**Hand-over after the visit: pocket digital scale in the form of a small book**

The customer sells to jewellers, bead workers and people who measure out powders. They want a battery scale that shuts like a notebook, travels in a bag and is read on a table. They expect to take 200,000 a year.

What they need:

- **Size:** shut, no more than 185 x 115 x 24 mm with everything that sticks out. No more than 350 g with its batteries.
- **Weighing surface:** at least 100 x 80 mm, flat and easy to wipe.
- **Weighing:** up to 400 g of goods in a bowl of up to 50 g, standing anywhere on the surface. It must tell apart loads that differ by 0.02 g.
- **Misuse:** people lean on the surface. A 30 N push anywhere on it must not spoil the calibration.
- **Power:** AAA cells from any shop (IEC LR03, up to 10.5 mm across and 44.5 mm long), changed without tools.
- **Controls:** on/off, zeroing out the bowl, change of unit, piece counting and light. Each must click at no more than 3 N, wherever the finger lands on it. The reading must be legible in a dim room.
- **Cover:** it lies flat on the table while the scale is in use, stays shut in a bag, and comes open with a lift of no more than 10 N.
- **Extras:** the instructions must stay with the scale. A check weight is supplied, so that users can see that the reading is right.
- **Surroundings:** dry rooms, 15 to 25 °C.

The maker produces small moulded and pressed electrical goods. Two limits: their board line places components on one face only, and final assembly is by hand at benches.

## Design

**What the brief comes down to**

The gross load is 450 g, so I rate the scale at 500 g (4.9 N) in steps of 0.01 g: 50,000 steps on five digits. The hard cases are a load in a corner of the pan, a 30 N push there, and a shut thickness of 24 mm with a battery and a weighing unit inside.

**Decisions**

1. **Pan behind, console in front.** The pan is 114.5 x 90 mm and the console 39 mm deep, in a housing 162 mm long.
   - Console beside the pan: even an 80 mm pan plus 39 mm makes 119 mm, over the 115 mm limit.
   - Display in the cover, above a full-length pan: glass, light and board add 2.8 + 3 + 1.6 = 7.4 mm. With the pan's top 18.5 mm above the table, 1.2 mm of air and a 1.8 mm cover, that makes 28.9 mm.

2. **The battery sets the deck.** Two AAA cells lie side by side under the rear of the pan. Door and play (1.4), cell (10.5) and bay roof (1.1) make 13 mm, which is the deck height. The bay's roof comes up through an opening in the deck; a 1.5 mm deck above it would thicken the scale by as much. The full stack is feet 0.7, deck 13, air 2.9, carrier 1.5, pan 0.4, air 1.2, instruction sheet 0.2 and cover 1.8: 21.7 mm.

3. **One parallelogram load cell.** A plain cantilever with one gauged section 20 mm from the load doubles its reading when the load moves 20 mm further out. Four corner cells cure that, but mean four bodies to gauge and match. I use one aluminium 7075-T6 bar, 47 x 12 x 6 mm, cross-bored to leave two arms with four necks. It lies under the pan's middle, so a centred load bends both arms alike.
   - Necks: (6 − 5.1) / 2 = 0.45 mm.
   - Stress at 500 g: 2.45 N x 10 mm / (12 x 0.45² / 6) = 60 MPa by this rough sum (a closer estimate is 49 MPa), against a yield of about 500 MPa.
   - Signal: an estimated 1.15 mV/V. At 2.8 V, one step is 1.15 mV x 2.8 / 50,000 = 64 nV, within reach of a 24-bit bridge converter and averaging.

4. **Stops for the leaning hand.** In a corner the necks bear an estimated 114 MPa at 500 g. Without stops, 30 N there would make about 700 MPa and bend them for good.
   - An M3 set screw stands 0.2 mm below the cell's free end. It is run up under 750 g, so moulding errors drop out. The pan, added later, uses 34 g of that.
   - Four moulded posts stand 1.4 mm below the carrier, near its corners, which sink an estimated 1.2 mm with 500 g on them.
   - A nose on the cell meets the deck after 0.6 mm if someone lifts the pan.

5. **Thin pan on a light carrier.** A single 1.5 mm stainless pan would weigh 122 g (90 x 114.5 x 1.5 mm at 7.9 g/cm³), all of it dead load on the cell. A 0.4 mm stainless skin on a 1.5 mm aluminium carrier weighs about 73 g and hides the screws.

6. **Steel under the fixed end.** The cell's fixed end bolts to a raised pad on a 1.2 mm steel plate, 76 x 37 mm, with two beads. Four screws spread the moment into the ABS base.

7. **Hinge halfway up.** The hinge axis is 10.15 mm above the base's underside, midway between the table and the top of the shut cover. The open cover therefore lies flat. The instruction sheet is stuck inside it. Two tabs on its free edge catch 0.45 mm deep under ledges in the housing. At 0.9 mm the cover would take an estimated 10 to 12 N to lift, and 14 to 16 N if the tabs came out 0.3 mm deep.

8. **Three pieces for five keys.** Four corner caps surround a round power key. Two caps share a pair of thin arms and a leg, and the same moulding turned round makes the other two. Hand assembly then handles three pieces. All caps stand 1 mm proud and press dome switches on the board.

9. **One-sided board.** Switches, display contacts and light all face up. The board's screws squeeze an elastomer connector by 0.8 mm against the glass, and a foam pad pushes light and glass up to the window.

**Making, at 200,000 a year**

- Base, housing, cover, battery door, keys: injection-moulded ABS, with draft, 1 to 1.8 mm walls and cored bosses. Slides form the hinge holes. The keys are painted silver.
- Pan: blanked from brushed 304 strip, its edge drawn down.
- Carrier and plate: pressed; the countersunk holes are drilled after embossing, so that they stay true.
- Load cell: sawn, milled and tapped while solid, then bored in a jig that holds only the solid ends.
- Battery contacts: stamped steel, nickel plated; two carry coiled springs.
- Circuit board: FR4, with its parts placed on one face.
- Fascia, instruction sheet, foam pad: die-cut.
- Test weight: turned steel, ground to mass and nickel plated.
- Bought: strain gauges, display glass, connector, backlight, switches, hinge pins, screws, feet and cells.

**Assembly**

1. Bond and wire the gauges; screw the load cell to its plate and start the stop screw.
2. Push the contacts into the base, fold their tags, and screw the plate in.
3. Lay keys, glass and connector in the upturned housing; screw down the board with its pad and light, then solder the light's two pins.
4. Solder six wires, then close the case with six screws from below.
5. Screw on the carrier, test with masses, set the stop through the floor and lock it.
6. Stick on pan, fascia and feet.
7. Stick the sheet in the cover and press in the two hinge pins.
8. Load the cells, close the door and check with the weight.

For repair, the cell's two screws are reached through a slot in the floor, so the case opens with the pan still on.

**Check against the brief**

- Shut size: met, 165 x 103.5 x 21.7 mm with hinge and feet.
- Mass: met by estimate, about 273 g with cells; the test weight adds 20 g.
- Weighing surface: met, 112.1 x 87.6 mm flat inside the rounded edges, and wiped easily, as the steel has no screws or holes.
- 450 g anywhere: to be tested. The corner posts leave only about 0.2 mm at 500 g; if moulding errors add up to more, they must be shortened.
- 0.02 g, and 15 to 25 °C: to be tested. The gauges are compensated for aluminium; the converter's noise must stay well under 2 x 64 = 128 nV.
- 30 N push: to be tested, above all at the pan's front and rear edges, which lie 17 mm outside the posts. The necks' stress there has to be worked out first.
- AAA cells, no tools: met. There is 10.7 mm between door and roof, 21.6 mm across for two cells, 49.5 mm along for cell and spring, and the door snaps.
- Five controls: met. Click under 3 N: to be tested, estimated at 1.8 N over a stem. At a corner cap's edge it is softer, about 1 N, and comes after up to 0.75 mm.
- Legible in the dim: to be tested, with a blue backlight whose brightness is still to be specified.
- Cover flat on the table: met. Staying shut in a bag: to be tested.
- Lift of 10 N: not shown for every moulding. The lift falls at least in step with the catch: at most 12 x 0.45 / 0.9 = 6 N, and 12 x 0.75 / 0.9 = 10 N if the tabs come out 0.3 mm deep. That leaves no margin: the tabs must be held closer, or the barbs start lower. The barbs start low, since cutting a mould further can only raise them; tabs that come out 0.3 mm shallow catch only 0.15 mm and need that cut. A shallower catch holds the cover less firmly in a bag.
- Instructions: met. Check weight: supplied, but too coarse. OIML class M3 allows 25 mg at 20 g, over the 20 mg to be told apart; it must be made to M1 (2.5 mg), from stainless steel without plating, as 0.08 g of nickel can't be held that closely. At 21.3 mm high it has no place in the shut case.

Weak spots still open:

- The cell has no sideways stop; its necks yield at an estimated 180 N across the pan, which a fall on a hard floor can exceed. It needs a side stop at its free end.
- Held off the table, the cover swings 24 degrees past flat, and the hinge begins to yield at about 12 N on the free edge. Thicker knuckles are due, unless the customer, still to be asked, expects less.
- Only the gauges are coated; fine powder can enter the case and fill the stop's 0.2 mm gap. The deck's opening needs a raised rim.
- The board is drawn without its chips. A step-up converter among them has to hold 3.3 V as the cells run down; its pin order must be checked against its data sheet before boards are ordered.

design.py (build123d, millimetres) builds the pieces and their assembly, and ends with product, the parts list, where each made piece names the folder of its shop programs. Part 1 of 2:

FILE: design.py
from math import atan2, degrees, pi, radians, tan

from build123d import *


# Case. Heights count from the base's underside, x and y from the middle of the housing.
WIDTH, LENGTH, DECK = 99, 162, 13
WALL, RIB, DRAFT = 1.5, 1, 1
FLOOR, OVERHANG, EDGE_R, CORNER_R, DECK_R = 1.8, 1.5, 0.8, 2, 0.5
SPINE_R, SPINE_LEAN, SPINE_PLAY = 5.5, 2, 0.1
COVER_H = 8  # shut, it clears the pan by 1.2
SHEET_W, SHEET_L, SHEET_T, SHEET_R, SHEET_X = 90.5, 157.5, 0.2, 1, 1.6
FOOT_D, FOOT_H, FOOT_SINK = 8, 1.5, 0.8
FEET = [(x, y) for x in (-38, 38) for y in (-65, 65)]
LIFT = FOOT_H - FOOT_SINK
RIB_TOP, RIBS_X, RIBS_Y = 3.3, (-40, 0, 40), (-59.5, -25, 0)
GATE_Y, GATE_W, GATE_ROOM = -15, 6, 0.5  # the housing's gate, whose stub stands in a pocket of the spine behind the pan

# Hinge and latches
HINGE_X, HINGE_Y = -50.5, 45
HINGE_Z = (DECK + COVER_H - LIFT) / 2  # the open cover lies flat on the table
KNUCKLE_R, KNUCKLE_L, LUG_L, LUG_RAMP, HINGE_PLAY = 2, 12, 8, 3, 0.2
BUTTRESS, BUTTRESS_H = 0.8, 2.8  # thickens the cover's spine at the knuckles
GUSSET_T, GUSSET_STEPS, GUSSET_YS = 1.2, ((3, 11.3), (7.7, 5)), (-11, -7, 7, 11)  # reach and height of the ribs behind the lugs
OVER_OPEN = 24  # off the table it swings on until the two spines meet
NOTCH_Z = HINGE_Z - KNUCKLE_R - 0.3
COVER_AXIS = COVER_H + DECK - HINGE_Z  # the hinge's height in the cover
PIN_D, PIN_L, PIN_BORE, PIN_Y = 1.5, 22, 1.7, 57  # its head lies in the outer lug
PIN_WINDOW, PIN_LIP = 7, 0.5  # short, to leave the knuckle two strong rings
BED_L = 2  # its tip lies in two half beds of the inner lug
KNURL_D, KNURL_L, KNURL_TEETH = 1.7, 5, 6  # bites into the outer lug
LATCH_Y, TAB_W, TAB_L, TAB_T, TAB_X, TAB_BLEND = 45, 4, 5, 1.3, 48.1, 0.8
RECESS_W, RECESS_L, LEDGE_X, LEDGE_L = 6, 6, 47.9, 1.8
LEDGE_NOSE, LEDGE_IN, LEDGE_OUT = 1.1, 0.3, 0.4  # the ledge falls back above and below its nose, which the barb touches when shut
BARB, BARB_W, BARB_AT, BARB_IN, TAB_SWING = 0.65, 2, 3.2, 1.6, 3.2  # low barbs, for a light lift

# Console
CONSOLE_W, CONSOLE_L, CONSOLE_Y, CONSOLE_TOP, BEVEL = 95, 39, -59.5, 15.6, 2
CEILING = 14
FASCIA_W, FASCIA_L, FASCIA_T, FASCIA_R = 89, 33, 0.3, 1
WINDOW_W, WINDOW_L, WINDOW_R, WINDOW_X = 42.5, 24, 1.5, -18.5
GLASS_W, GLASS_L, GLASS_T, GLASS_LEDGE = 45, 26, 2.8, 2.5
ZEBRA_T, ZEBRA_SQUEEZE, LIGHT_T = 2, 0.8, 3
FOAM_W, FOAM_L, FOAM_T = 34, 12, 1.5  # squeezed by a third under the backlight
LIGHT_Z = CEILING - GLASS_T - LIGHT_T
KEYS_X, KEYS_W, KEYS_L, KEYS_R, KEYS_GAP, KEYS_RING = 24.5, 31, 24, 2.5, 2.8, 13
POWER_D, KEY_TOP, KEY_WALL, KEY_PLAY = 8.5, 16.6, 1, 0.2
ARM_Y, ARM_W, ARM_T, ARM_L = 14.6, 1.2, 1, 12
ARM_Z = CEILING - ARM_T
LEG_Y, LEG_D, PEG_D, STEM_D, STEM_PLAY, FLANGE = 15.6, 3.3, 1.4, 2, 0.1, 0.9
SWITCH_W, SWITCH_H, SWITCH_BODY, BUTTON_D, SWITCH_TRAVEL = 6, 4.3, 3.5, 3.5, 0.25
SWITCH_X, SWITCH_Y = 9, 7
SWITCHES = [(KEYS_X + i * SWITCH_X, CONSOLE_Y + j * SWITCH_Y) for i, j in ((0, 0), (1, 1), (-1, 1), (-1, -1), (1, -1))]

# Board and screws
BOARD_W, BOARD_FRONT, BOARD_REAR, BOARD_T, BOARD_TOP = 88, -79, -23, 1.6, 7.2
BOARD_Z = BOARD_TOP - BOARD_T
BOARD_SCREWS = [(-24, -75.5), (8, -75.5), (-35, -37), (0, -37), (35, -37)]
WIRE_PITCH, WIRE_HOLE, WIRE_Y = 3.6, 0.6, -25.5
WIRE_LOOP = 35  # slack to solder the wires with the case open
BRIDGE_PADS = [(11 + k * WIRE_PITCH, WIRE_Y) for k in range(4)]
SUPPLY_PADS = [(29 + k * WIRE_PITCH, WIRE_Y) for k in range(2)]
LIGHT_PINS = [(-20, -WIRE_PITCH / 2), (-20, WIRE_PITCH / 2)]  # from the backlight's middle
CASE_SCREWS = [(x, y) for x in (-40, 40) for y in (-75.5, 0, 75.5)]
BOSS_D, PILOT_D, PILOT_L, SCREW_HOLE = 4.6, 1.6, 4.9, 2.2  # for 2 mm tapping screws
CUP_D, CUP_TOP, HEAD_ROOM, HEAD_SEAT = 7, 3.6, 4.6, 2.2
TAPPING_2, ISO7046_M3 = (2, 3.8, 1.66), (3, 5.5, 1.65)  # thread, head diameter, head height
M3_PITCH, M3_HOLE, COUNTERSINK = 0.5, 3.2, 5  # the cones centre the plate and the carrier on the cell and so square the pan

# Weighing unit
PAN_W, PAN_L, PAN_R, PAN_Y, PAN_TOP, PAN_T, PAN_SKIRT, PAN_BEND = 90, 114.5, 3, 20.5, 17.8, 0.4, 1.7, 0.8
CARRIER_W, CARRIER_L = [size - 2 * (PAN_T + PAN_BEND) for size in (PAN_W, PAN_L)]  # the pan's bends centre it on the carrier
CARRIER_T, CARRIER_TOP, SEAT_H = 1.5, PAN_TOP - PAN_T, 2.7
CELL_L, CELL_W, CELL_H, CELL_HOLE_X, CELL_HOLE_Y, CELL_THREAD, CELL_SCREW_L = 47, 12, 6, 20, 3, 3, 6
NECK_X, NECK_BORE, WEB_BORE, WEB_PITCH, WEB_BORES = 10, 5.1, 4, 3.8, 4  # 0.45 mm necks: 49 MPa and 1.15 mV/V at 500 g
GAUGE_L, GAUGE_W, GAUGE_T, COAT_T = 4, 5, 0.1, 0.4
STRIP_X, STRIP_L, STRIP_H, STRIP_T, STRIP_PITCH = 18, 10, 4, 0.3, 2.6
LEAD_TURN = 14  # where the lower gauges' leads leave the underside, short of the plate's pad
PLATE_W, PLATE_L, PLATE_T, PLATE_R = 76, 37, 1.2, 3
STANDOFFS = [(x, y) for x in (-31, 31) for y in (-11, 11)]
STANDOFF_D, STANDOFF_H, PAD_W, PAD_L, PAD_R, PAD_H = 5, 1.5, 8, 13, 1.5, 1.2
BEAD_Y, BEAD_L, BEAD_W, BEAD_H = 13, 46, 2, 2
WELL_W, WELL_L, ACCESS_D, KEY_HOLE = 49.6, 20, 6.5, 3  # the deck's opening for the cell, and the floor's for its screws
SEAT_Z = CARRIER_TOP - CARRIER_T - SEAT_H
CELL_Z = SEAT_Z - CELL_H / 2
PLATE_Z = SEAT_Z - CELL_H - PAD_H - PLATE_T
# Embosses: place, and width, length, corner radius and height of the flat top
PLATE_FORMS = [((CELL_HOLE_X, 0), PAD_W, PAD_L, PAD_R, PAD_H), *[((0, y), BEAD_L, BEAD_W, 0.8, BEAD_H) for y in (-BEAD_Y, BEAD_Y)],
               *[(place, STANDOFF_D, STANDOFF_D, STANDOFF_D / 2, STANDOFF_H) for place in STANDOFFS]]
CARRIER_FORMS = [((-CELL_HOLE_X, 0), PAD_W, PAD_L, PAD_R, SEAT_H)]

# Overload stops
TRAVEL, STOP_L, STOP_COLLAR = 0.2, 4, 1.2  # a screw under the cell's free end, run up to it under 750 g and locked
POSTS, POST_GAP = [(x, y) for x in (-40, 40) for y in (-40, 40)], 1.4  # moulded under the carrier's corners, which sink 1.2 with 500 g on them
NOSE_L, NOSE_GAP = 4, 0.6  # the free end's nose lies under the deck, which stops it upward
NOSE_H = DECK - WALL - NOSE_GAP - (SEAT_Z - CELL_H)

# Battery bay for two IEC LR03 (AAA) cells, 10.5 x 44.5 at most
BAY_Y, BAY_W, BAY_L, BAY_ROOF, BAY_WALL, BAY_FLANGE = 57, 48.2, 21.8, 11.9, 1.1, 2.6
AAA_D, AAA_L, AAA_Y, AAA_Z = 10.3, 44.3, 5.4, 6.65
CONTACT_X, CONTACT_W, CONTACT_H, CONTACT_T, CONTACT_R, GROOVE = 25.5, 9, 6, 0.3, 0.8, 0.5
TOOTH, TOOTH_L, TOOTH_Y = 0.3, 1.2, -1.5  # barbs on the contacts' edges, which bite into their slots
TAG_W, TAG_BEND, TAG_R, TAG_L, TAG_EYE, TAG_HOLE = 2.5, 3.2, 0.3, 4.2, 3, 1  # folded over under the deck
TAG_FLAT = TAG_BEND + pi / 2 * (TAG_R + CONTACT_T / 2)  # where the fold ends on the unbent tag
DIMPLE_D, DIMPLE_H, COLLAR_D, COLLAR_H = 3, 0.9, 2.9, 0.6
SPRING_D, SPRING_WIRE, SPRING_FREE = 4, 0.4, 8.5  # its end coil bears within the cell's 4.3 minus contact
SPRING_L = 2 * (CONTACT_X - CONTACT_T) - DIMPLE_H - AAA_L
DOOR_W, DOOR_L, DOOR_T, DOOR_PLAY, CATCH_GAP = 52, 24, 1.2, 0.2, 0.5
HOOK_Z = FLOOR + DOOR_PLAY  # underside of the door's tongues and barb
TONGUE_X, TONGUE_W, TONGUE_L, CATCH_W, CATCH_L, CATCH_H, CATCH_BARB = 15, 6, 1.5, 8, 6, 9.5, 1
CATCH_LEAN, CATCH_LEAD = 1.2, 0.6  # the catch leans in to swing past its window's chamfered edge

# Test weight: 19.92 g of steel and 0.08 g of nickel, OIML class M3
WEIGHT_D, WEIGHT_H, SHOULDER_H, KNOB_D, WAIST_D, WAIST_R, WEIGHT_EDGE = 13, 21.3, 15.6, 11.5, 8.5, 1.5, 0.6
WEIGHT_AT = (2.5, 17)


def both(value):
    return (-value, value)


def drafted(sketch, start, end, draft=DRAFT):
    """The sketch at height start, drawn up or down to end and narrowing on its way."""
    with BuildPart() as part:
        extrude(sketch, amount=abs(end - start), dir=(0, 0, 1), taper=draft)
        if end < start:
            mirror(about=Plane.XY, mode=Mode.REPLACE)
    return Pos(Z=start) * part.part


def block(w, l, start, end, r=0, draft=DRAFT):
    with BuildSketch() as plan:
        RectangleRounded(w, l, r) if r else Rectangle(w, l)
    return drafted(plan.sketch, start, end, draft)


def post(d, start, end, draft=DRAFT):
    with BuildSketch() as plan:
        Circle(d / 2)
    return drafted(plan.sketch, start, end, draft)


def within_spine(height, inset):
    """All that lies more than inset inside the floor and the rounded spine."""
    left = -WIDTH / 2 + inset
    foot = left + (height - inset) * tan(radians(SPINE_LEAN))
    with BuildPart() as room:
        with BuildSketch(Plane.XZ) as section:
            Polygon((left, height), (foot, inset), (WIDTH, inset), (WIDTH, height), align=None)
            fillet(section.vertices().group_by(Axis.Y)[0].sort_by(Axis.X)[0], SPINE_R - inset)
        extrude(amount=LENGTH, both=True)
    return room.part


def book_board(height):
    """A floor with its overhanging, beaded edge and its half of the spine."""
    with BuildPart() as board:
        with BuildSketch() as plan:
            Rectangle(WIDTH + 2 * OVERHANG, LENGTH + 2 * OVERHANG)
            fillet(plan.vertices().group_by(Axis.X)[-1], CORNER_R)
        extrude(amount=height)
        add(within_spine(height, 0), mode=Mode.INTERSECT)
        add(within_spine(height, FLOOR), mode=Mode.SUBTRACT)
        rim = [e for e in board.edges() if abs(e.center().Y) > LENGTH / 2 or e.center().X > WIDTH / 2]
        flat = [e for e in rim if e.center().Z < height - 0.01 and not (e.center().X > 0 and 0.01 < e.center().Z < FLOOR - 0.01)]
        fillet(flat, EDGE_R)
    return board.part


def knuckle(z, root, length, buttress=0):
    """A hinge eye at height z that runs out into the spine at height root."""
    with BuildPart() as eye:
        with BuildSketch(Plane.XZ):
            with BuildLine():
                CenterArc((HINGE_X, z), KNUCKLE_R, 0, 360)
                Line((-WIDTH / 2 - buttress, root), (FLOOR - WIDTH / 2, root))
            make_hull()
        extrude(amount=length / 2, both=True)
    return eye.part


def pin_beds(way):
    """In each inner lug, the bed that is open upward (1) or downward (-1); together they close round the pin."""
    with BuildPart() as beds:
        for y in both(HINGE_Y - KNUCKLE_L / 2 - HINGE_PLAY - BED_L * (1 - way / 2)):
            with BuildSketch(Plane.XZ.offset(y)), Locations((HINGE_X, HINGE_Z + way * KNUCKLE_R)):
                SlotCenterToCenter(2 * KNUCKLE_R, PIN_BORE, rotation=90)
            extrude(amount=BED_L / 2, both=True)
    return beds.part


def tongue_shape(width, length, x, z, way, depth, blend=0):
    """A round-ended strip that points up or down from height z and reaches from x outward; an upright one may blend into its rim."""
    with BuildPart() as strip:
        with BuildSketch(Plane.YZ.offset(x)) as outline:
            Polygon((-width / 2 - 0.1, z), (width / 2 + 0.1, z), (width / 2, z + way * length), (-width / 2, z + way * length), align=None)
            fillet(outline.vertices().sort_by(Axis.Y, reverse=way < 0)[-2:], 0.45 * width)
            if blend:
                with Locations((0, z)):
                    Rectangle(2 * width, blend, align=(Align.CENTER, Align.MAX))
                fillet(outline.vertices().group_by(Axis.Y)[1].sort_by(Axis.X)[1:3], blend)
        extrude(amount=depth, dir=(1, 0, 0))
    return strip.part


def make_base():
    bay_top, slot_top = BAY_ROOF + BAY_WALL, AAA_Z + CONTACT_H / 2
    with BuildPart() as base:
        add(book_board(DECK))
        # Lip that locates the housing, and floor ribs
        lip = block(WIDTH - 2 * WALL, LENGTH - 2 * WALL, FLOOR, RIB_TOP, draft=0)
        add(lip - Pos(X=-RIB) * block(WIDTH - 2 * WALL, LENGTH - 2 * WALL - 2 * RIB, FLOOR, RIB_TOP, draft=0) & within_spine(DECK, RIB))
        with BuildSketch(Plane.XY.offset(FLOOR)):
            with Locations(*[(x, 0) for x in RIBS_X]):
                Rectangle(RIB, LENGTH - 2 * WALL)
            with Locations(*[(0, y) for y in (*RIBS_Y, *[PAN_Y + y for _, y in STANDOFFS[:2]])]):
                Rectangle(2 * RIBS_X[-1], RIB)
            with Locations((0, LENGTH / 2)):
                Rectangle(DOOR_W, LENGTH - 2 * BAY_Y + DOOR_L + 8, mode=Mode.SUBTRACT)
        extrude(amount=RIB_TOP - FLOOR)
        # Bosses for the plate and under the overload posts, a post that backs the board under the keys, cups for the case screws, seats for the feet
        for places, top, bottom in ((STANDOFFS, PLATE_Z + STANDOFF_H, 1), (POSTS, CUP_TOP, FLOOR)):
            with Locations(*[(x, PAN_Y + y) for x, y in places]):
                add(post(BOSS_D, FLOOR, top))
                add(post(PILOT_D, top, bottom, DRAFT / 2), mode=Mode.SUBTRACT)
        with Locations(SWITCHES[0]):
            add(post(STEM_D, FLOOR, BOARD_Z - KEY_PLAY))
        with Locations(*CASE_SCREWS):
            add(post(CUP_D, FLOOR, CUP_TOP))
            add(post(HEAD_ROOM, 0, HEAD_SEAT), mode=Mode.SUBTRACT)
            add(post(SCREW_HOLE, 0, CUP_TOP, 0), mode=Mode.SUBTRACT)
        with Locations(*FEET):
            add(post(FOOT_D + 0.4, 0, FOOT_SINK), mode=Mode.SUBTRACT)
        # Ways in for the tools: to the cell's screws, which free the weighing unit with its pan on, and to the stop screw
        with BuildSketch():
            with Locations((CELL_HOLE_X, PAN_Y)):
                SlotCenterToCenter(2 * CELL_HOLE_Y, ACCESS_D, rotation=90)
            with Locations((-CELL_HOLE_X, PAN_Y)):
                Circle(KEY_HOLE / 2)
        extrude(amount=FLOOR, mode=Mode.SUBTRACT)
        # Pocket for the stub of the housing's gate
        with Locations((FLOOR - WIDTH / 2, GATE_Y)):
            add(block(2 * GATE_ROOM, GATE_W + 2, DECK, DECK - WALL - GATE_ROOM), mode=Mode.SUBTRACT)
        # Battery bay, open from below, with the door's rebate
        with Locations((0, BAY_Y)):
            add(block(DOOR_W + 4, DOOR_L + 4, FLOOR, BAY_FLANGE, 1))
            for width, top in ((BAY_W, bay_top), (2 * CONTACT_X, slot_top + BAY_WALL)):
                add(block(width + 2 * BAY_WALL + 0.2, BAY_L + 2 * BAY_WALL + 0.2, FLOOR, top, 1, DRAFT / 2))
            add(block(BAY_W, BAY_L, 0, BAY_ROOF, 0, DRAFT / 2), mode=Mode.SUBTRACT)
            add(block(DOOR_W + 2 * DOOR_PLAY, DOOR_L + 2 * DOOR_PLAY, 0, DOOR_T, 1), mode=Mode.SUBTRACT)
        # T-slots for the link (left) and the two terminals (right), and niches for their tags
        for side, y, width in ((-1, 0, CONTACT_W + 2 * AAA_Y), *[(1, y, CONTACT_W) for y in both(AAA_Y)]):
            with Locations((side * (CONTACT_X - CONTACT_T / 2), BAY_Y + y)):
                add(block(GROOVE, width + 0.1, 0, slot_top, 0, DRAFT / 2), mode=Mode.SUBTRACT)
            with Locations((side * (CONTACT_X - 1), BAY_Y + y)):
                add(block(2, width - 1.6, 0, slot_top, 0, DRAFT / 2), mode=Mode.SUBTRACT)
        with Locations(*[(CONTACT_X + 0.5, BAY_Y + y) for y in both(AAA_Y)]):
            add(block(2, TAG_W + 0.6, bay_top, slot_top), mode=Mode.SUBTRACT)
        # Windows for the door's tongues and catch; the floor beyond them is their ledge
        front, rear = BAY_Y - DOOR_L / 2 - DOOR_PLAY, BAY_Y + DOOR_L / 2 + DOOR_PLAY
        for x in both(TONGUE_X):
            with Locations((x, front + 1)):
                add(block(TONGUE_W + 1, 2, 0, RIB_TOP, draft=0), mode=Mode.SUBTRACT)
            with Locations((x, front - 1)):
                add(block(TONGUE_W + 1, 2, FLOOR, RIB_TOP, draft=0), mode=Mode.SUBTRACT)
        with Locations((0, rear + CATCH_L / 2)):
            add(block(CATCH_W + 1, CATCH_L, 0, RIB_TOP, draft=0), mode=Mode.SUBTRACT)
        with BuildSketch(Plane.YZ), Locations((rear + CATCH_L, 0)):
            Polygon((0, 0), (CATCH_LEAD, 0), (0, 2 * CATCH_LEAD), align=None)
        extrude(amount=(CATCH_W + 1) / 2, both=True, mode=Mode.SUBTRACT)
        with Locations((0, rear + CATCH_L)):
            add(post(CATCH_W - 2, 0, FOOT_SINK), mode=Mode.SUBTRACT)  # for a fingernail
        # Hinge lugs that run out into the spine, gussets behind them, a notch between them for the cover's knuckle, and the pin's seats
        with BuildSketch() as ramps, Locations((HINGE_X - KNUCKLE_R + LUG_RAMP, 0)):
            Rectangle(2 * LUG_RAMP, KNUCKLE_L + 2 * LUG_L)
            chamfer(ramps.vertices().group_by(Axis.X)[0], LUG_RAMP)
        lugs = knuckle(HINGE_Z, DECK - 0.4, KNUCKLE_L + 2 * LUG_L) & extrude(amount=DECK, mode=Mode.PRIVATE)
        gusset = Part() + [Pos(X=FLOOR - WIDTH / 2) * block(2 * reach, GUSSET_T, FLOOR, top, 0, DRAFT / 2) for reach, top in GUSSET_STEPS] & within_spine(DECK, RIB)
        for y in both(HINGE_Y):
            with Locations((0, y)):
                add(lugs)
            with Locations(*[(0, y + dy) for dy in GUSSET_YS]):
                add(gusset)
            with Locations((HINGE_X, y, NOTCH_Z)):
                Box(8, KNUCKLE_L + 2 * HINGE_PLAY, DECK, align=(Align.CENTER, Align.CENTER, Align.MIN), mode=Mode.SUBTRACT)
        with Locations(*[(HINGE_X, y, HINGE_Z) for y in both(PIN_Y)]):
            Cylinder(PIN_D / 2, 2 * LUG_L, rotation=(90, 0, 0), mode=Mode.SUBTRACT)
        add([pin_beds(way) for way in both(1)], mode=Mode.SUBTRACT)
    return base.part


def housing_room():
    """The hollow of the housing: under the deck, open toward the spine, and up into the console."""
    flare = (DECK - FLOOR) * tan(radians(DRAFT))
    inset = WALL + 0.3
    with BuildPart() as room:
        with Locations((-WALL * 2, 0)):
            add(block(WIDTH + 2 * (WALL + flare), LENGTH + 2 * (flare - WALL), FLOOR, DECK - WALL))
        with Locations((0, CONSOLE_Y)):
            add(block(CONSOLE_W - inset, CONSOLE_L - inset, DECK - WALL, CEILING, 0, 25))
    return room.part

def make_housing():
    flare = (DECK - FLOOR) * tan(radians(DRAFT))
    with BuildPart() as housing:
        # The block of pages, cut to the spine, and the bevelled console
        add(block(WIDTH + 2 * flare, LENGTH + 2 * flare, FLOOR, DECK))
        fillet([e for e in housing.edges() if e.center().Z > FLOOR + 1], DECK_R)
        add(Pos(X=SPINE_PLAY) * within_spine(DECK, FLOOR), mode=Mode.INTERSECT)
        with BuildSketch(Plane((0, CONSOLE_Y, DECK))):
            Rectangle(CONSOLE_W, CONSOLE_L)
        extrude(amount=CONSOLE_TOP - DECK, taper=degrees(atan2(BEVEL, CONSOLE_TOP - DECK)))
        add(housing_room(), mode=Mode.SUBTRACT)
        # Pocket for glass, connector and backlight
        with Locations((WINDOW_X, CONSOLE_Y + GLASS_LEDGE / 2)):
            add(block(GLASS_W + 2 * RIB + 0.6, GLASS_L + GLASS_LEDGE + 2 * RIB + 0.6, CEILING, BOARD_TOP + 1, 0, DRAFT / 2))
            add(block(GLASS_W + 0.4, GLASS_L + GLASS_LEDGE + 0.4, BOARD_TOP + 1, CEILING, 0, DRAFT / 2), mode=Mode.SUBTRACT)
        # Screw bosses and the pegs for the keys
        for places, foot in ((CASE_SCREWS, CUP_TOP), (BOARD_SCREWS, BOARD_TOP)):
            for x, y in places:
                root = CEILING if abs(y - CONSOLE_Y) < CONSOLE_L / 2 else DECK - WALL
                with Locations((x, y)):
                    add(post(BOSS_D, root, foot, DRAFT / 2))
                    add(post(PILOT_D, foot, max(root, foot + PILOT_L), DRAFT / 2), mode=Mode.SUBTRACT)
        with Locations(*[(KEYS_X, CONSOLE_Y + y) for y in both(LEG_Y)]):
            add(post(PEG_D, CEILING, CEILING - 2.5, 0))
        # Fascia recess, window, key holes, and close openings for the load cell and the battery bay
        with Locations((0, CONSOLE_Y)):
            add(block(FASCIA_W + 0.4, FASCIA_L + 0.4, CONSOLE_TOP, CONSOLE_TOP - FASCIA_T, FASCIA_R, 0), mode=Mode.SUBTRACT)
        with BuildSketch(Plane((0, CONSOLE_Y, CEILING))):
            add(key_holes())
            with Locations((WINDOW_X, 0)):
                RectangleRounded(WINDOW_W, WINDOW_L, WINDOW_R)
        extrude(amount=CONSOLE_TOP - CEILING, mode=Mode.SUBTRACT)
        for y, w, l in ((PAN_Y, WELL_W, WELL_L), (BAY_Y, BAY_W + 2 * BAY_WALL + 0.8, BAY_L + 2 * BAY_WALL + 0.8)):
            with Locations((0, y)):
                add(block(w, l, DECK, DECK - WALL, 1, 0), mode=Mode.SUBTRACT)
        # Overload posts: hollow pillars that stand on the base and end under the carrier
        with Locations(*[(x, PAN_Y + y) for x, y in POSTS]):
            add([post(BOSS_D, DECK - WALL, CUP_TOP, DRAFT / 2), post(BOSS_D, DECK, CARRIER_TOP - CARRIER_T - POST_GAP)])
            add(post(BOSS_D - 2 * RIB, CUP_TOP, DECK + 0.5, DRAFT / 2), mode=Mode.SUBTRACT)
        # Latch recesses: a notch through the wall, and behind it a ledge that slopes both ways for the barb
        for y in both(LATCH_Y):
            with Locations((LEDGE_X - RIB / 2, y)):
                add(block(2 * RIB, RECESS_W + 2, DECK, DECK - LEDGE_L))
            with Locations((0, y)):
                add(tongue_shape(RECESS_W, RECESS_L, LEDGE_X, DECK, -1, 2 * WALL), mode=Mode.SUBTRACT)
            with BuildSketch(Plane.XZ.offset(-y)), Locations((LEDGE_X, DECK)):
                Polygon((-LEDGE_IN, 0), (0, -LEDGE_NOSE), (-LEDGE_OUT, -LEDGE_L), (RIB, -LEDGE_L), (RIB, 0), align=None)
            extrude(amount=TAB_W / 2, both=True, mode=Mode.SUBTRACT)
            with Locations((TAB_X, y)):  # room for the cover's rib at the console's foot
                add(block(2 * BARB + 0.4, TAB_W, DECK, CONSOLE_TOP, draft=0), mode=Mode.SUBTRACT)
    return housing.part


def make_cover():
    """Lying open side up, with its spine toward -x."""
    flare = (COVER_H - FLOOR) * tan(radians(DRAFT))
    with BuildPart() as cover:
        add(block(WIDTH + 2 * flare, LENGTH + 2 * flare, FLOOR, COVER_H))
        with Locations((-WALL * 2, 0)):
            add(block(WIDTH + 2 * WALL, LENGTH - 2 * WALL, COVER_H, FLOOR), mode=Mode.SUBTRACT)
        add(within_spine(COVER_H, RIB), mode=Mode.INTERSECT)
        add(book_board(COVER_H))
        # Knuckles, with the spine thickened on both sides of their roots; a window above the lip on which the pin pulls leaves it bare in the middle
        with Locations(*[(0, y) for y in both(HINGE_Y)]):
            add(knuckle(COVER_AXIS, COVER_H, KNUCKLE_L, BUTTRESS))
        for y in both(HINGE_Y):
            with BuildSketch(Plane.XZ.offset(y)), Locations((-WIDTH / 2, COVER_H)):
                Polygon((-BUTTRESS, 0), (0.2, -BUTTRESS_H), (FLOOR, FLOOR + 1 - COVER_H), (SPINE_R, FLOOR / 2 - COVER_H), (SPINE_R, FLOOR - COVER_H),
                        (FLOOR + 1.5, FLOOR + 1.5 - COVER_H), (FLOOR + BUTTRESS, -1.3), (FLOOR, 0), align=None)
            extrude(amount=KNUCKLE_L / 2 + LUG_L - LUG_RAMP, both=True)
        with Locations(*[(HINGE_X, y, COVER_AXIS) for y in both(HINGE_Y)]):
            Cylinder(PIN_BORE / 2, KNUCKLE_L, rotation=(90, 0, 0), mode=Mode.SUBTRACT)
            with Locations((0.5, 0, PIN_LIP)):
                Box(3, PIN_WINDOW, 3, align=(Align.MAX, Align.CENTER, Align.MIN), mode=Mode.SUBTRACT)
        # Latch tabs, each with a barb that slopes both ways
        for y in both(LATCH_Y):
            with Locations((0, y)):
                add(tongue_shape(TAB_W, TAB_L, TAB_X, COVER_H, 1, TAB_T, TAB_BLEND))
            with BuildSketch(Plane.XZ.offset(-y)):
                with Locations((TAB_X, COVER_H + BARB_AT)):
                    Polygon((0, BARB_IN), (-BARB, 0), (0, -BARB_AT), align=None)
            extrude(amount=BARB_W / 2, both=True)
            with Locations((TAB_X, y)):  # a rib fills the undercut below the barb
                add(block(2 * BARB + 0.1, BARB_W + 0.2, FLOOR, COVER_H, 0, DRAFT / 2))
    return cover.part


def make_instruction_sheet():
    with BuildPart() as sheet:
        with BuildSketch():
            RectangleRounded(SHEET_W, SHEET_L, SHEET_R)
        extrude(amount=SHEET_T)
    return sheet.part


def key_outlines(grow=0):
    """The four corner keys, grown or shrunk all round."""
    with BuildSketch() as keys:
        RectangleRounded(KEYS_W + 2 * grow, KEYS_L + 2 * grow, KEYS_R + grow)
        Rectangle(2 * KEYS_W, KEYS_GAP - 2 * grow, mode=Mode.SUBTRACT)
        Rectangle(KEYS_GAP - 2 * grow, 2 * KEYS_L, mode=Mode.SUBTRACT)
        Circle(KEYS_RING / 2 - grow, mode=Mode.SUBTRACT)
    return keys.sketch


def key_holes():
    with BuildSketch() as holes, Locations((KEYS_X, 0)):
        add(key_outlines(KEY_PLAY))
        Circle(POWER_D / 2 + KEY_PLAY)
    return holes.sketch


def make_fascia():
    """Clear film that runs flush across the display; its border is printed grey on the back."""
    with BuildPart() as fascia:
        with BuildSketch():
            RectangleRounded(FASCIA_W, FASCIA_L, FASCIA_R)
            add(key_holes(), mode=Mode.SUBTRACT)
        extrude(amount=FASCIA_T)
    return fascia.part


def make_key_pair():
    """Two hollow caps on spring arms. Pressed off its stem, a cap levers on its flange under the console.
    The leg stands on the board and takes a peg of the housing. Origin: on the board, under the power key."""
    arm, top, ceiling = ARM_Z - BOARD_TOP, KEY_TOP - BOARD_TOP, CEILING - BOARD_TOP
    with BuildPart() as keys:
        for cap in key_outlines().faces().group_by(Axis.Y)[-1]:
            add(drafted(cap, ceiling, top))
        fillet(keys.edges().group_by(Axis.Z)[-1], 0.3)
        with BuildSketch(Plane.XY.offset(arm)):
            add(key_outlines(FLANGE).faces().group_by(Axis.Y)[-1])
            with Locations((0, ARM_Y)):
                Rectangle(2 * ARM_L + ARM_W, ARM_W)
            with Locations(*[(x, KEYS_L / 2) for x in both(ARM_L)]):
                Rectangle(ARM_W, ARM_Y - KEYS_L / 2, align=(Align.CENTER, Align.MIN))
        extrude(amount=ARM_T)
        for hollow in key_outlines(-KEY_WALL).faces().group_by(Axis.Y)[-1]:
            add(drafted(hollow, arm, top - KEY_WALL), mode=Mode.SUBTRACT)
        with Locations(*[(x, SWITCH_Y) for x in both(SWITCH_X)]):
            add(post(STEM_D, top - KEY_WALL, SWITCH_H + STEM_PLAY))
        with Locations((0, LEG_Y)):
            add(post(LEG_D + 0.1, ceiling, 0, DRAFT / 2))
            add(post(PEG_D + 0.1, 0, ceiling, 0), mode=Mode.SUBTRACT)
    return keys.part


def make_power_key():
    """Origin: the foot of its stem, on the switch."""
    foot = BOARD_TOP + SWITCH_H
    arm, top = ARM_Z - KEY_PLAY - foot, KEY_TOP - foot
    with BuildPart() as key:
        add(post(POWER_D, arm, top))
        fillet(key.edges().group_by(Axis.Z)[-1], 0.3)
        add(post(POWER_D + 2 * FLANGE, arm + ARM_T, arm))
        add(post(POWER_D - 2 * KEY_WALL, arm, top - KEY_WALL), mode=Mode.SUBTRACT)
        add(post(STEM_D, top - KEY_WALL, 0))
    return key.part


def make_key_switch():
    with BuildPart() as body:
        add(block(SWITCH_W, SWITCH_W, 0, SWITCH_BODY, draft=0))
        with GridLocations(7.5, 4.5, 2, 2):
            add(block(1.5, 0.7, 0, 0.3, draft=0))
        add(post(BUTTON_D + 0.2, SWITCH_BODY, SWITCH_BODY - 1.3, 0), mode=Mode.SUBTRACT)
    return body.part


def make_switch_button():
    with BuildPart() as button:
        add(post(BUTTON_D, SWITCH_BODY - 0.8, SWITCH_H, 0))
    return button.part


def make_display_glass():
    """Its upper plate stands out at the rear and carries the contacts underneath."""
    with BuildPart() as glass:
        add(block(GLASS_W, GLASS_L, 0, GLASS_T / 2, draft=0))
        with Locations((0, GLASS_LEDGE / 2)):
            add(block(GLASS_W, GLASS_L + GLASS_LEDGE, GLASS_T / 2, GLASS_T, draft=0))
    return glass.part


def make_elastomer_connector():
    """At its free height: the board's screws squeeze it against the contacts of the glass."""
    with BuildPart() as strip:
        add(block(GLASS_W - 1, ZEBRA_T, 0, CEILING - GLASS_T / 2 - BOARD_TOP + ZEBRA_SQUEEZE, draft=0))
    return strip.part


def make_backlight():
    with BuildPart() as light:
        add(block(GLASS_W, GLASS_L, 0, LIGHT_T, draft=0))
        with Locations(*LIGHT_PINS):
            add(post(0.5, 0, BOARD_Z - LIGHT_Z - 1, 0))
    return light.part


def make_display_pad():
    """At its free thickness: it presses the backlight and the glass up against the console."""
    with BuildPart() as pad:
        add(block(FOAM_W, FOAM_L, 0, FOAM_T, 1, 0))
    return pad.part


def make_circuit_board():
    with BuildPart() as board:
        with BuildSketch() as outline:
            with Locations((0, (BOARD_FRONT + BOARD_REAR) / 2)):
                Rectangle(BOARD_W, BOARD_REAR - BOARD_FRONT)
            with Locations(*[(x, BOARD_FRONT) for x in both(BOARD_W / 2)]):
                Rectangle(15, 13, mode=Mode.SUBTRACT)  # room for the front case bosses
            fillet(outline.vertices(), 1)
            with Locations(*BOARD_SCREWS):
                Circle(SCREW_HOLE / 2, mode=Mode.SUBTRACT)
            with Locations(*BRIDGE_PADS, *SUPPLY_PADS, *[(WINDOW_X + x, CONSOLE_Y + y) for x, y in LIGHT_PINS]):
                Circle(WIRE_HOLE / 2, mode=Mode.SUBTRACT)
        extrude(amount=BOARD_T)
    return board.part


def pan_form(inset, depth):
    with BuildPart() as form:
        add(block(PAN_W - 2 * inset, PAN_L - 2 * inset, -depth, PAN_T - inset, PAN_R - inset, 0))
        fillet(form.edges().group_by(Axis.Z)[-1], PAN_BEND + PAN_T - inset)
    return form.part


def make_pan():
    """Origin: the middle of its underside."""
    with BuildPart() as pan:
        for inset, mode in ((0, Mode.ADD), (PAN_T, Mode.SUBTRACT)):
            add(pan_form(inset, PAN_SKIRT - PAN_T), mode=mode)
    return pan.part


def make_load_cell():
    """A parallelogram: overlapping cross bores leave two arms with four necks. The +x end is fixed."""
    with BuildPart() as cell:
        Box(CELL_L, CELL_W, CELL_H)
        with Locations((-CELL_L / 2, 0, -CELL_H / 2)):
            Box(NOSE_L, CELL_W, NOSE_H, align=(Align.MAX, Align.CENTER, Align.MIN))
        with BuildSketch(Plane.XZ):
            with GridLocations(2 * NECK_X, 0, 2, 1):
                Circle(NECK_BORE / 2)
            with GridLocations(WEB_PITCH, 0, WEB_BORES, 1):
                Circle(WEB_BORE / 2)
        extrude(amount=CELL_W / 2, both=True, mode=Mode.SUBTRACT)
        with GridLocations(2 * CELL_HOLE_X, 2 * CELL_HOLE_Y, 2, 2):
            Hole(CELL_THREAD / 2)
    return cell.part


def make_strain_gauge():
    with BuildPart() as gauge:
        add(block(GAUGE_L, GAUGE_W, 0, GAUGE_T, draft=0))
    return gauge.part


def make_gauge_coating():
    with BuildPart() as coat:
        add(block(2 * NECK_X + GAUGE_L + 2, GAUGE_W + 2, 0, COAT_T, 1, 0))
        with GridLocations(2 * NECK_X, 0, 2, 1):
            add(make_strain_gauge(), mode=Mode.SUBTRACT)
    return coat.part


def make_terminal_strip():
    with BuildPart() as strip:
        add(block(STRIP_L, STRIP_H, 0, STRIP_T / 2, draft=0))
        with GridLocations(STRIP_PITCH, 0, 4, 1):
            add(block(STRIP_PITCH - 0.8, STRIP_H - 0.5, 0, STRIP_T, draft=0))
    return strip.part


def emboss(w, l, r, h, t, lower=0):
    """A raised form with 45 degree walls on a sheet of thickness t; lower = t gives its hollow."""
    with BuildPart() as form:
        with BuildSketch(Plane.XY.offset(t - lower)):
            RectangleRounded(w + 2 * h, l + 2 * h, r + h) if 2 * r < w else Circle(r + h)
        extrude(amount=h, taper=45)
    return form.part


def embossed_plate(w, l, t, forms):
    """The first form is the pad for the load cell, countersunk from its hollow side."""
    (pad_x, _), *_, pad_h = forms[0]
    with BuildPart() as plate:
        add(block(w, l, 0, t, PLATE_R, 0))
        for place, *sizes in forms:
            with Locations(place):
                add(emboss(*sizes, t))
                add(emboss(*sizes, t, t), mode=Mode.SUBTRACT)
        with Locations(*[Location((pad_x, y, pad_h), (180, 0, 0)) for y in both(CELL_HOLE_Y)]):
            CounterSinkHole(M3_HOLE / 2, COUNTERSINK / 2, counter_sink_angle=90)
    return plate.part


def make_stiffening_plate():
    with BuildPart() as plate:
        add(embossed_plate(PLATE_W, PLATE_L, PLATE_T, PLATE_FORMS))
        with Locations(*STANDOFFS):
            Hole(SCREW_HOLE / 2)
        with Locations((-CELL_HOLE_X, 0)):  # tapped collar for the stop screw
            add(post(CELL_THREAD + PLATE_T, 0, -STOP_COLLAR, 0))
            Hole(CELL_THREAD / 2)
    return plate.part


def make_carrier():
    """Lying on its top face, with its seat upward."""
    return embossed_plate(CARRIER_W, CARRIER_L, CARRIER_T, CARRIER_FORMS)


def contact(dimples=(), collars=(), tag=False, folded=True):
    """A battery contact: a dimple meets a cell's plus, a collar carries the spring for its minus, and two teeth hold it in its slot."""
    w = CONTACT_W if tag else CONTACT_W + 2 * AAA_Y
    with BuildPart() as strip:
        with BuildSketch():
            RectangleRounded(w, CONTACT_H, CONTACT_R)
            with Locations((0, TOOTH_Y)):
                Polygon((-w / 2 - TOOTH, 0), (w / 2 + TOOTH, 0), (w / 2, TOOTH_L), (-w / 2, TOOTH_L), align=None)
            if tag:
                Rectangle(TAG_W, TAG_BEND if folded else TAG_FLAT, align=(Align.CENTER, Align.MIN))
        extrude(amount=CONTACT_T)
        if tag:
            if folded:
                revolve(strip.faces().sort_by(Axis.Y)[-1], Axis((0, TAG_BEND, -TAG_R), (-1, 0, 0)), 90)
            with BuildSketch(Location((0, TAG_BEND + TAG_R, -TAG_R), (-90, 0, 0)) if folded else Pos(Y=TAG_FLAT)) as end:
                Rectangle(TAG_W, TAG_L, align=(Align.CENTER, Align.MIN))
                fillet(end.vertices().group_by(Axis.Y)[-1], CONTACT_R)
                with Locations((0, TAG_EYE)):
                    Circle(TAG_HOLE / 2, mode=Mode.SUBTRACT)
            extrude(amount=CONTACT_T)
        for x in dimples:
            with Locations((x, 0)):
                add(emboss(DIMPLE_D, DIMPLE_D, DIMPLE_D / 2, DIMPLE_H, CONTACT_T))
                add(emboss(DIMPLE_D, DIMPLE_D, DIMPLE_D / 2, DIMPLE_H, CONTACT_T, CONTACT_T), mode=Mode.SUBTRACT)
        for x in collars:
            with Locations((x, 0)):
                add(post(COLLAR_D + CONTACT_T, 0, CONTACT_T + COLLAR_H, 0))
                Hole(COLLAR_D / 2)
    return strip.part


def make_plus_terminal():
    return contact(dimples=[0], tag=True)


def make_minus_terminal():
    return contact(collars=[0], tag=True)


def make_battery_link():
    return contact(dimples=[AAA_Y], collars=[-AAA_Y])


def make_battery_spring():
    with BuildPart() as spring:
        add(post(SPRING_D, 0, SPRING_L, 0))
        Hole(SPRING_D / 2 - SPRING_WIRE)
    return spring.part


def make_battery_door():
    """Two tongues hook over the floor in front; a U-shaped spring catch snaps over it at the rear."""
    edge, reach = DOOR_L / 2, CATCH_L - CATCH_GAP
    with BuildPart() as door:
        add(block(DOOR_W, DOOR_L, 0, DOOR_T, 1, 0))
        for x in both(TONGUE_X):
            with BuildSketch(Plane.YZ.offset(x)):
                with Locations((-edge, 0)):
                    Polygon((0, 0), (RIB, 0), (RIB, HOOK_Z + RIB), (-TONGUE_L, HOOK_Z + RIB), (-TONGUE_L, HOOK_Z), (0, HOOK_Z), align=None)
            extrude(amount=TONGUE_W / 2, both=True)
        with BuildSketch(Plane((0, edge + CATCH_GAP, 0), x_dir=(0, 1, 0), z_dir=(1, 0, 0))) as loop:
            Polygon((0, 0), (reach, 0), (reach, HOOK_Z), (reach - CATCH_LEAN, CATCH_H), (0.2, CATCH_H), align=None)
            fillet(loop.vertices().group_by(Axis.Y)[-1], 1.9)
            Polygon((-1, 0), (0.5, 0), (0.5, DOOR_T), (-1, DOOR_T), align=None)
            Polygon((reach - RIB / 2, HOOK_Z), (reach + CATCH_BARB, HOOK_Z), (reach + CATCH_BARB, HOOK_Z + 0.4), (reach - CATCH_LEAN + 0.1, HOOK_Z + 4.8), align=None)
            with BuildSketch(mode=Mode.SUBTRACT) as gap:
                Polygon((RIB, 0), (reach - RIB, 0), (reach - RIB - CATCH_LEAN + 0.1, CATCH_H - RIB), (RIB + 0.2, CATCH_H - RIB), align=None)
                fillet(gap.vertices().group_by(Axis.Y)[-1], 0.9)
        extrude(amount=CATCH_W / 2, both=True)
    return door.part

def make_test_weight():
    r, knob, waist = WEIGHT_D / 2, KNOB_D / 2, WAIST_D / 2
    with BuildPart() as weight:
        with BuildSketch(Plane.XZ) as section:
            Polygon((0, 0), (r, 0), (r, SHOULDER_H), (knob, SHOULDER_H), (knob, WEIGHT_H), (0, WEIGHT_H), align=None)
            with Locations((waist + r / 2, SHOULDER_H + WAIST_R)):
                SlotOverall(r, 2 * WAIST_R, mode=Mode.SUBTRACT)
            fillet([v for v in section.vertices() if v.X > knob + 0.1 or v.X > waist and v.Y > SHOULDER_H + WAIST_R], WEIGHT_EDGE)
        revolve(axis=Axis.Z)
    return weight.part


def make_screw(d, head_d, head_h, length):
    """Pan head with a cross recess."""
    with BuildPart() as screw:
        add(post(head_d, 0, head_h, 0))
        fillet(screw.edges().group_by(Axis.Z)[-1], head_h / 2)
        add(post(d, 0, -length, 0))
        with Locations((0, 0, head_h)), PolarLocations(0, 2, angular_range=180):
            Box(head_d / 2, d / 5, head_h, mode=Mode.SUBTRACT)
    return screw.part


def make_countersunk_screw(d, head_d, head_h, length):
    """With a cross recess. Origin: the top of its head."""
    with BuildPart() as screw:
        add(post(head_d, 0, -head_h, 0))
        chamfer(screw.edges().group_by(Axis.Z)[0], (head_d - d) / 2)
        add(post(d, 0, -length, 0))
        with PolarLocations(0, 2, angular_range=180):
            Box(head_d / 2, d / 5, head_h, mode=Mode.SUBTRACT)
    return screw.part


def make_stop_screw():
    """ISO 4026 set screw. Origin: its socket end."""
    with BuildPart() as screw:
        add(post(CELL_THREAD, 0, -STOP_L, 0))
        chamfer(screw.edges().group_by(Axis.Z)[0], 0.35)
        with BuildSketch():
            RegularPolygon(CELL_THREAD / 4, 6, major_radius=False)
        extrude(amount=-CELL_THREAD / 2, mode=Mode.SUBTRACT)
    return screw.part


def make_hinge_pin():
    with BuildPart() as pin:
        Cylinder(PIN_D / 2, PIN_L, align=(Align.CENTER, Align.CENTER, Align.MIN))
        chamfer(pin.edges().filter_by(GeomType.CIRCLE), 0.15)
        with BuildSketch(), PolarLocations(KNURL_D / 2 - 0.2, KNURL_TEETH):
            RegularPolygon(0.2, 3)
        extrude(amount=KNURL_L)
    return pin.part


def make_aaa_cell():
    with BuildPart() as cell:
        add(post(AAA_D, 0, AAA_L - 1.2, 0))
        chamfer(cell.edges().filter_by(GeomType.CIRCLE), 0.4)
        add(post(3.7, 0, AAA_L, 0))
    return cell.part


def make_foot():
    with BuildPart() as foot:
        add(post(FOOT_D, 0, -FOOT_H, 23))
    return foot.part


def at(x, y, z, *turn):
    """A place in the case, which stands on its feet."""
    return Location((x, y, z + LIFT), turn or (0, 0, 0))


def facing(side, x, y):
    """A place on the axis of a battery, looking from that end of the bay toward its middle."""
    return Location(Plane((side * x, BAY_Y + y, AAA_Z + LIFT), x_dir=(0, -side, 0), z_dir=(-side, 0, 0)))


if __name__ == "__main__":
    screw, cell_screw = make_screw(*TAPPING_2, 6), make_countersunk_screw(*ISO7046_M3, CELL_SCREW_L)
    proud = ISO7046_M3[2] - (COUNTERSINK - CELL_THREAD) / 2  # of a countersunk head
    key_pair, switch, button, gauge, coating = make_key_pair(), make_key_switch(), make_switch_button(), make_strain_gauge(), make_gauge_coating()
    spring, battery, pin, foot = make_battery_spring(), make_aaa_cell(), make_hinge_pin(), make_foot()
    opened = Location((2 * HINGE_X, 0, 0), (0, 0, 180))
    cell = at(0, PAN_Y, CELL_Z)
    cell_faces = [cell * Rot(X=turn) * Pos(Z=CELL_H / 2) for turn in (0, 180)]
    assembly = Compound(children=[
        at(0, 0, 0) * make_base(),  # Base-1
        at(0, 0, 0) * make_housing(),  # Housing-1
        opened * make_cover(),  # Cover-1
        opened * Pos(SHEET_X, 0, FLOOR) * make_instruction_sheet(),  # Instruction sheet-1
        *[at(HINGE_X, side * PIN_Y, HINGE_Z, side * 90, 0, 0) * pin for side in both(1)],  # Hinge pin
        at(0, CONSOLE_Y, CONSOLE_TOP - FASCIA_T) * make_fascia(),  # Fascia-1
        *[at(KEYS_X, CONSOLE_Y, BOARD_TOP, 0, 0, turn) * key_pair for turn in (0, 180)],  # Key pair
        at(KEYS_X, CONSOLE_Y, BOARD_TOP + SWITCH_H) * make_power_key(),  # Power key-1
        *[at(x, y, BOARD_TOP) * switch for x, y in SWITCHES],  # Key switch
        *[at(x, y, BOARD_TOP) * button for x, y in SWITCHES],  # Switch button
        at(WINDOW_X, CONSOLE_Y, CEILING - GLASS_T) * make_display_glass(),  # Display glass-1
        at(WINDOW_X, CONSOLE_Y + (GLASS_L + GLASS_LEDGE) / 2, BOARD_TOP) * make_elastomer_connector(),  # Elastomer connector-1
        at(WINDOW_X, CONSOLE_Y, LIGHT_Z) * make_backlight(),  # Backlight-1
        at(WINDOW_X, CONSOLE_Y, BOARD_TOP) * make_display_pad(),  # Display pad-1
        at(0, 0, BOARD_Z) * make_circuit_board(),  # Circuit board-1
        *[at(x, y, BOARD_Z, 180, 0, 0) * screw for x, y in BOARD_SCREWS],  # Board screw
        *[at(x, y, HEAD_SEAT, 180, 0, 0) * screw for x, y in CASE_SCREWS],  # Case screw
        at(0, PAN_Y, PLATE_Z) * make_stiffening_plate(),  # Stiffening plate-1
        *[at(x, PAN_Y + y, PLATE_Z + STANDOFF_H + PLATE_T) * screw for x, y in STANDOFFS],  # Plate screw
        cell * make_load_cell(),  # Load cell-1
        *[face * Pos(X=x) * gauge for face in cell_faces for x in both(NECK_X)],  # Strain gauge
        *[face * coating for face in cell_faces],  # Gauge coating
        at(STRIP_X, PAN_Y - CELL_W / 2, CELL_Z, 90, 0, 0) * make_terminal_strip(),  # Terminal strip-1
        *[at(CELL_HOLE_X, PAN_Y + y, PLATE_Z + PAD_H - proud, 180, 0, 0) * cell_screw for y in both(CELL_HOLE_Y)],  # Cell screw
        *[at(-CELL_HOLE_X, PAN_Y + y, SEAT_Z + CARRIER_T + proud) * cell_screw for y in both(CELL_HOLE_Y)],  # Carrier screw
        at(-CELL_HOLE_X, PAN_Y, SEAT_Z - CELL_H - TRAVEL - STOP_L, 180, 0, 0) * make_stop_screw(),  # Overload screw-1
        at(0, PAN_Y, CARRIER_TOP, 180, 0, 0) * make_carrier(),  # Carrier-1
        at(0, PAN_Y, CARRIER_TOP) * make_pan(),  # Pan-1
        at(*WEIGHT_AT, PAN_TOP) * make_test_weight(),  # Test weight-1
        facing(1, CONTACT_X, -AAA_Y) * make_plus_terminal(),  # Plus terminal-1
        facing(1, CONTACT_X, AAA_Y) * make_minus_terminal(),  # Minus terminal-1
        facing(-1, CONTACT_X, 0) * make_battery_link(),  # Battery link-1
        *[facing(side, CONTACT_X - CONTACT_T, side * AAA_Y) * spring for side in both(1)],  # Battery spring
        *[facing(side, CONTACT_X - CONTACT_T - SPRING_L, side * AAA_Y) * battery for side in both(1)],  # Battery
        at(0, BAY_Y, 0) * make_battery_door(),  # Battery door-1
        *[at(x, y, FOOT_SINK) * foot for x, y in FEET],  # Foot
    ])

    def copies(name, count):
        return [f"{name}-{k + 1}" for k in range(count)]

    def point(x, y, z):
        return [x, y, z + LIFT]

    def wire(d, colour, *points):
        """A wire in the case through points, each with the way it runs there."""
        return {"d": d, "finish": colour, "through": [["case", point(*place), list(way)] for place, way in points]}

    # Wires: enamelled ones join the gauges into a bridge on the strip's four pads (supply +, signal +, supply -, signal -)
    strip_y = PAN_Y - CELL_W / 2 - STRIP_T
    strip_pads = [STRIP_X + (k - 1.5) * STRIP_PITCH for k in range(4)]
    wires, front = [], (0, -1, 0)
    for k, (x, up) in enumerate(((-NECK_X, 1), (NECK_X, 1), (NECK_X, -1), (-NECK_X, -1))):
        for n, pad in enumerate((strip_pads[k], strip_pads[(k + 1) % 4])):
            z, lane = CELL_Z + up * (CELL_H / 2 + 0.2), PAN_Y - 4 - 0.4 * n - 0.8 * (x < 0)
            run = [((pad - 1, lane, z), (1, 0, 0)), ((pad, strip_y, z - up * 0.1), (0, -1, -up))]
            if up < 0:  # the lower ones turn up round the edge before the fixed end's seat, and follow the cell's side
                rank = n + 2 * (x < 0)
                turn, level = LEAD_TURN - 0.4 * rank, z + 0.5 + 0.2 * rank
                run = [((turn - 0.5, lane, z), (1, 0, 0)), ((turn, strip_y, z + 0.1), (0, -1, 1)), *[((along, strip_y, level), (1, 0, 0)) for along in (turn + 0.4, pad - 0.4)]]
            wires.append(wire(0.15, "copper", ((x + 0.5 - n, PAN_Y - 2, z - up * 0.05), (0, -1, 0)), ((x + 2, lane, z), (1, 0, 0)), *run, ((pad, strip_y - 0.05, CELL_Z + up), (0, 0, -up))))
    leads = [(0.6, colour, [((pad, strip_y, CELL_Z), front)]) for pad, colour in zip(strip_pads, ("red", "green", "black", "white"))]
    leads += [(0.8, colour, [((CONTACT_X + TAG_R + TAG_EYE, BAY_Y + tag, AAA_Z + TAG_BEND + TAG_R), (0, 0, -1)), ((x + 0.5, BAY_Y + tag - 4, CELL_Z - 1), front), ((x, PAN_Y + BEAD_Y, CELL_Z), front)])
              for tag, (x, _), colour in zip(both(AAA_Y), SUPPLY_PADS, ("red", "black"))]
    for k, ((d, colour, start), (x, y)) in enumerate(zip(leads, BRIDGE_PADS + SUPPLY_PADS)):
        loop = [((x, 0, CELL_Z), front), ((x - WIRE_LOOP, -10, CELL_Z - k), front), ((x, y + 4, BOARD_TOP + 2.5), front)]
        wires.append(wire(d, f"{colour} plastic", *start, *loop, ((x, y, BOARD_TOP), (0, 0, -1))))

    corner_keys = {"light": ("Key pair-1", 1), "count": ("Key pair-1", -1), "mode": ("Key pair-2", 1), "tare": ("Key pair-2", -1)}
    key_swing = degrees((STEM_PLAY + SWITCH_TRAVEL) / (ARM_Y - ARM_W - SWITCH_Y + STEM_D / 2))  # to the click: 0.6 at the cap's far edge, which stands 1 proud
    latches = dict(zip(("rear latch", "front latch"), both(LATCH_Y)))
    black, tact = "#2c2c2e plastic", "tactile switch 6 x 6 x 4.3, surface mount, 1.6 N"
    countersunk = {"bought": f"countersunk screw ISO 7046 M{CELL_THREAD} x {CELL_SCREW_L}, cross recess", "material": "steel", "finish": "zinc steel", "grams": 0.35,
                   "threads": [{"male": True, "d": CELL_THREAD, "pitch": M3_PITCH, "from": [0, 0, -ISO7046_M3[2]], "to": [0, 0, -CELL_SCREW_L]}]}
    up, down = [0, 0, 1], [0, 0, -1]

    product = {
        "name": "Notebook pocket scale",
        "yearly": 200000,
        "pieces": {
            "Base": {"folder": "base", "material": "ABS", "finish": black},
            "Housing": {"folder": "housing", "material": "ABS", "finish": black},
            "Cover": {"folder": "cover", "material": "ABS", "finish": black},
            "Battery door": {"folder": "battery_door", "material": "ABS", "finish": black},
            "Carrier": {"folder": "carrier", "material": "aluminium 5052-H32", "finish": "aluminium"},
            "Key pair": {"folder": "key_pair", "material": "ABS", "finish": "#d6d6d6 paint"},
            "Power key": {"folder": "power_key", "material": "ABS", "finish": "#d6d6d6 paint"},
            "Instruction sheet": {"folder": "instruction_sheet", "material": "card", "finish": "white card"},
            "Fascia": {"folder": "fascia", "material": "PC", "finish": "clear"},
            "Display pad": {"folder": "display_pad", "material": "foam", "finish": "black foam"},
            "Pan": {"folder": "pan", "material": "stainless steel 304", "finish": "brushed stainless steel"},
            "Stiffening plate": {"folder": "stiffening_plate", "material": "galvanised steel DX51D", "finish": "zinc steel"},
            "Load cell": {"folder": "load_cell", "material": "aluminium 7075-T6", "finish": "aluminium"},
            "Plus terminal": {"folder": "plus_terminal", "material": "steel DC01", "finish": "nickel", "set": True},
            "Minus terminal": {"folder": "minus_terminal", "material": "steel DC01", "finish": "nickel", "set": True},
            "Battery link": {"folder": "battery_link", "material": "steel DC01", "finish": "nickel"},
            "Battery spring": {"folder": "battery_spring", "material": "spring steel", "finish": "nickel"},
            "Test weight": {"folder": "test_weight", "material": "free-cutting steel 11SMnPb30", "finish": "nickel"},
            "Circuit board": {"folder": "circuit_board", "material": "FR4", "finish": "green"},
            "Key switch": {"bought": tact, "material": "pa6", "finish": "black plastic", "grams": 0.25},
            "Switch button": {"bought": tact, "material": "pom", "finish": "grey plastic", "grams": 0.025},
            "Display glass": {"bought": "segment LCD glass 5 digits, 16 contacts, 45 x 28.5", "material": "glass", "finish": "#1457f5 plastic", "grams": 8},
            "Elastomer connector": {"bought": "elastomer (zebra) connector 44 x 6.2 x 2", "material": "silicone", "finish": "pink rubber", "grams": 0.6},
            "Backlight": {"bought": "LED backlight panel 45 x 26 x 3, blue, 3 V 10 mA, two pins", "material": "acrylic", "finish": "blue plastic", "grams": 4},
            "Strain gauge": {"bought": "foil strain gauge 1000 ohm, 4 x 5, Karma, compensated for the expansion and modulus of aluminium", "material": "polyimide film", "finish": "amber plastic", "grams": 0.01},
            "Gauge coating": {"bought": "RTV silicone gauge coating", "material": "silicone", "finish": "white rubber", "grams": 0.07},
            "Terminal strip": {"bought": "bondable solder terminal strip, 4 pads", "material": "copper on polyimide", "finish": "tin", "grams": 0.03},
            "Hinge pin": {"bought": f"knurled pin {PIN_D} x {PIN_L}, straight knurl at one end", "material": "steel", "finish": "nickel", "grams": 0.3},
            "Board screw": {"bought": "TAPPING 2x6"},
            "Case screw": {"bought": "TAPPING 2x6"},
            "Plate screw": {"bought": "TAPPING 2x6"},
            "Overload screw": {"bought": f"ISO4026 M{CELL_THREAD}x{STOP_L}"},
            "Cell screw": countersunk,
            "Carrier screw": countersunk,
            "Battery": {"bought": "CELL AAA"},
            "Foot": {"bought": f"FOOT {FOOT_D}x{FOOT_H}"},
        },
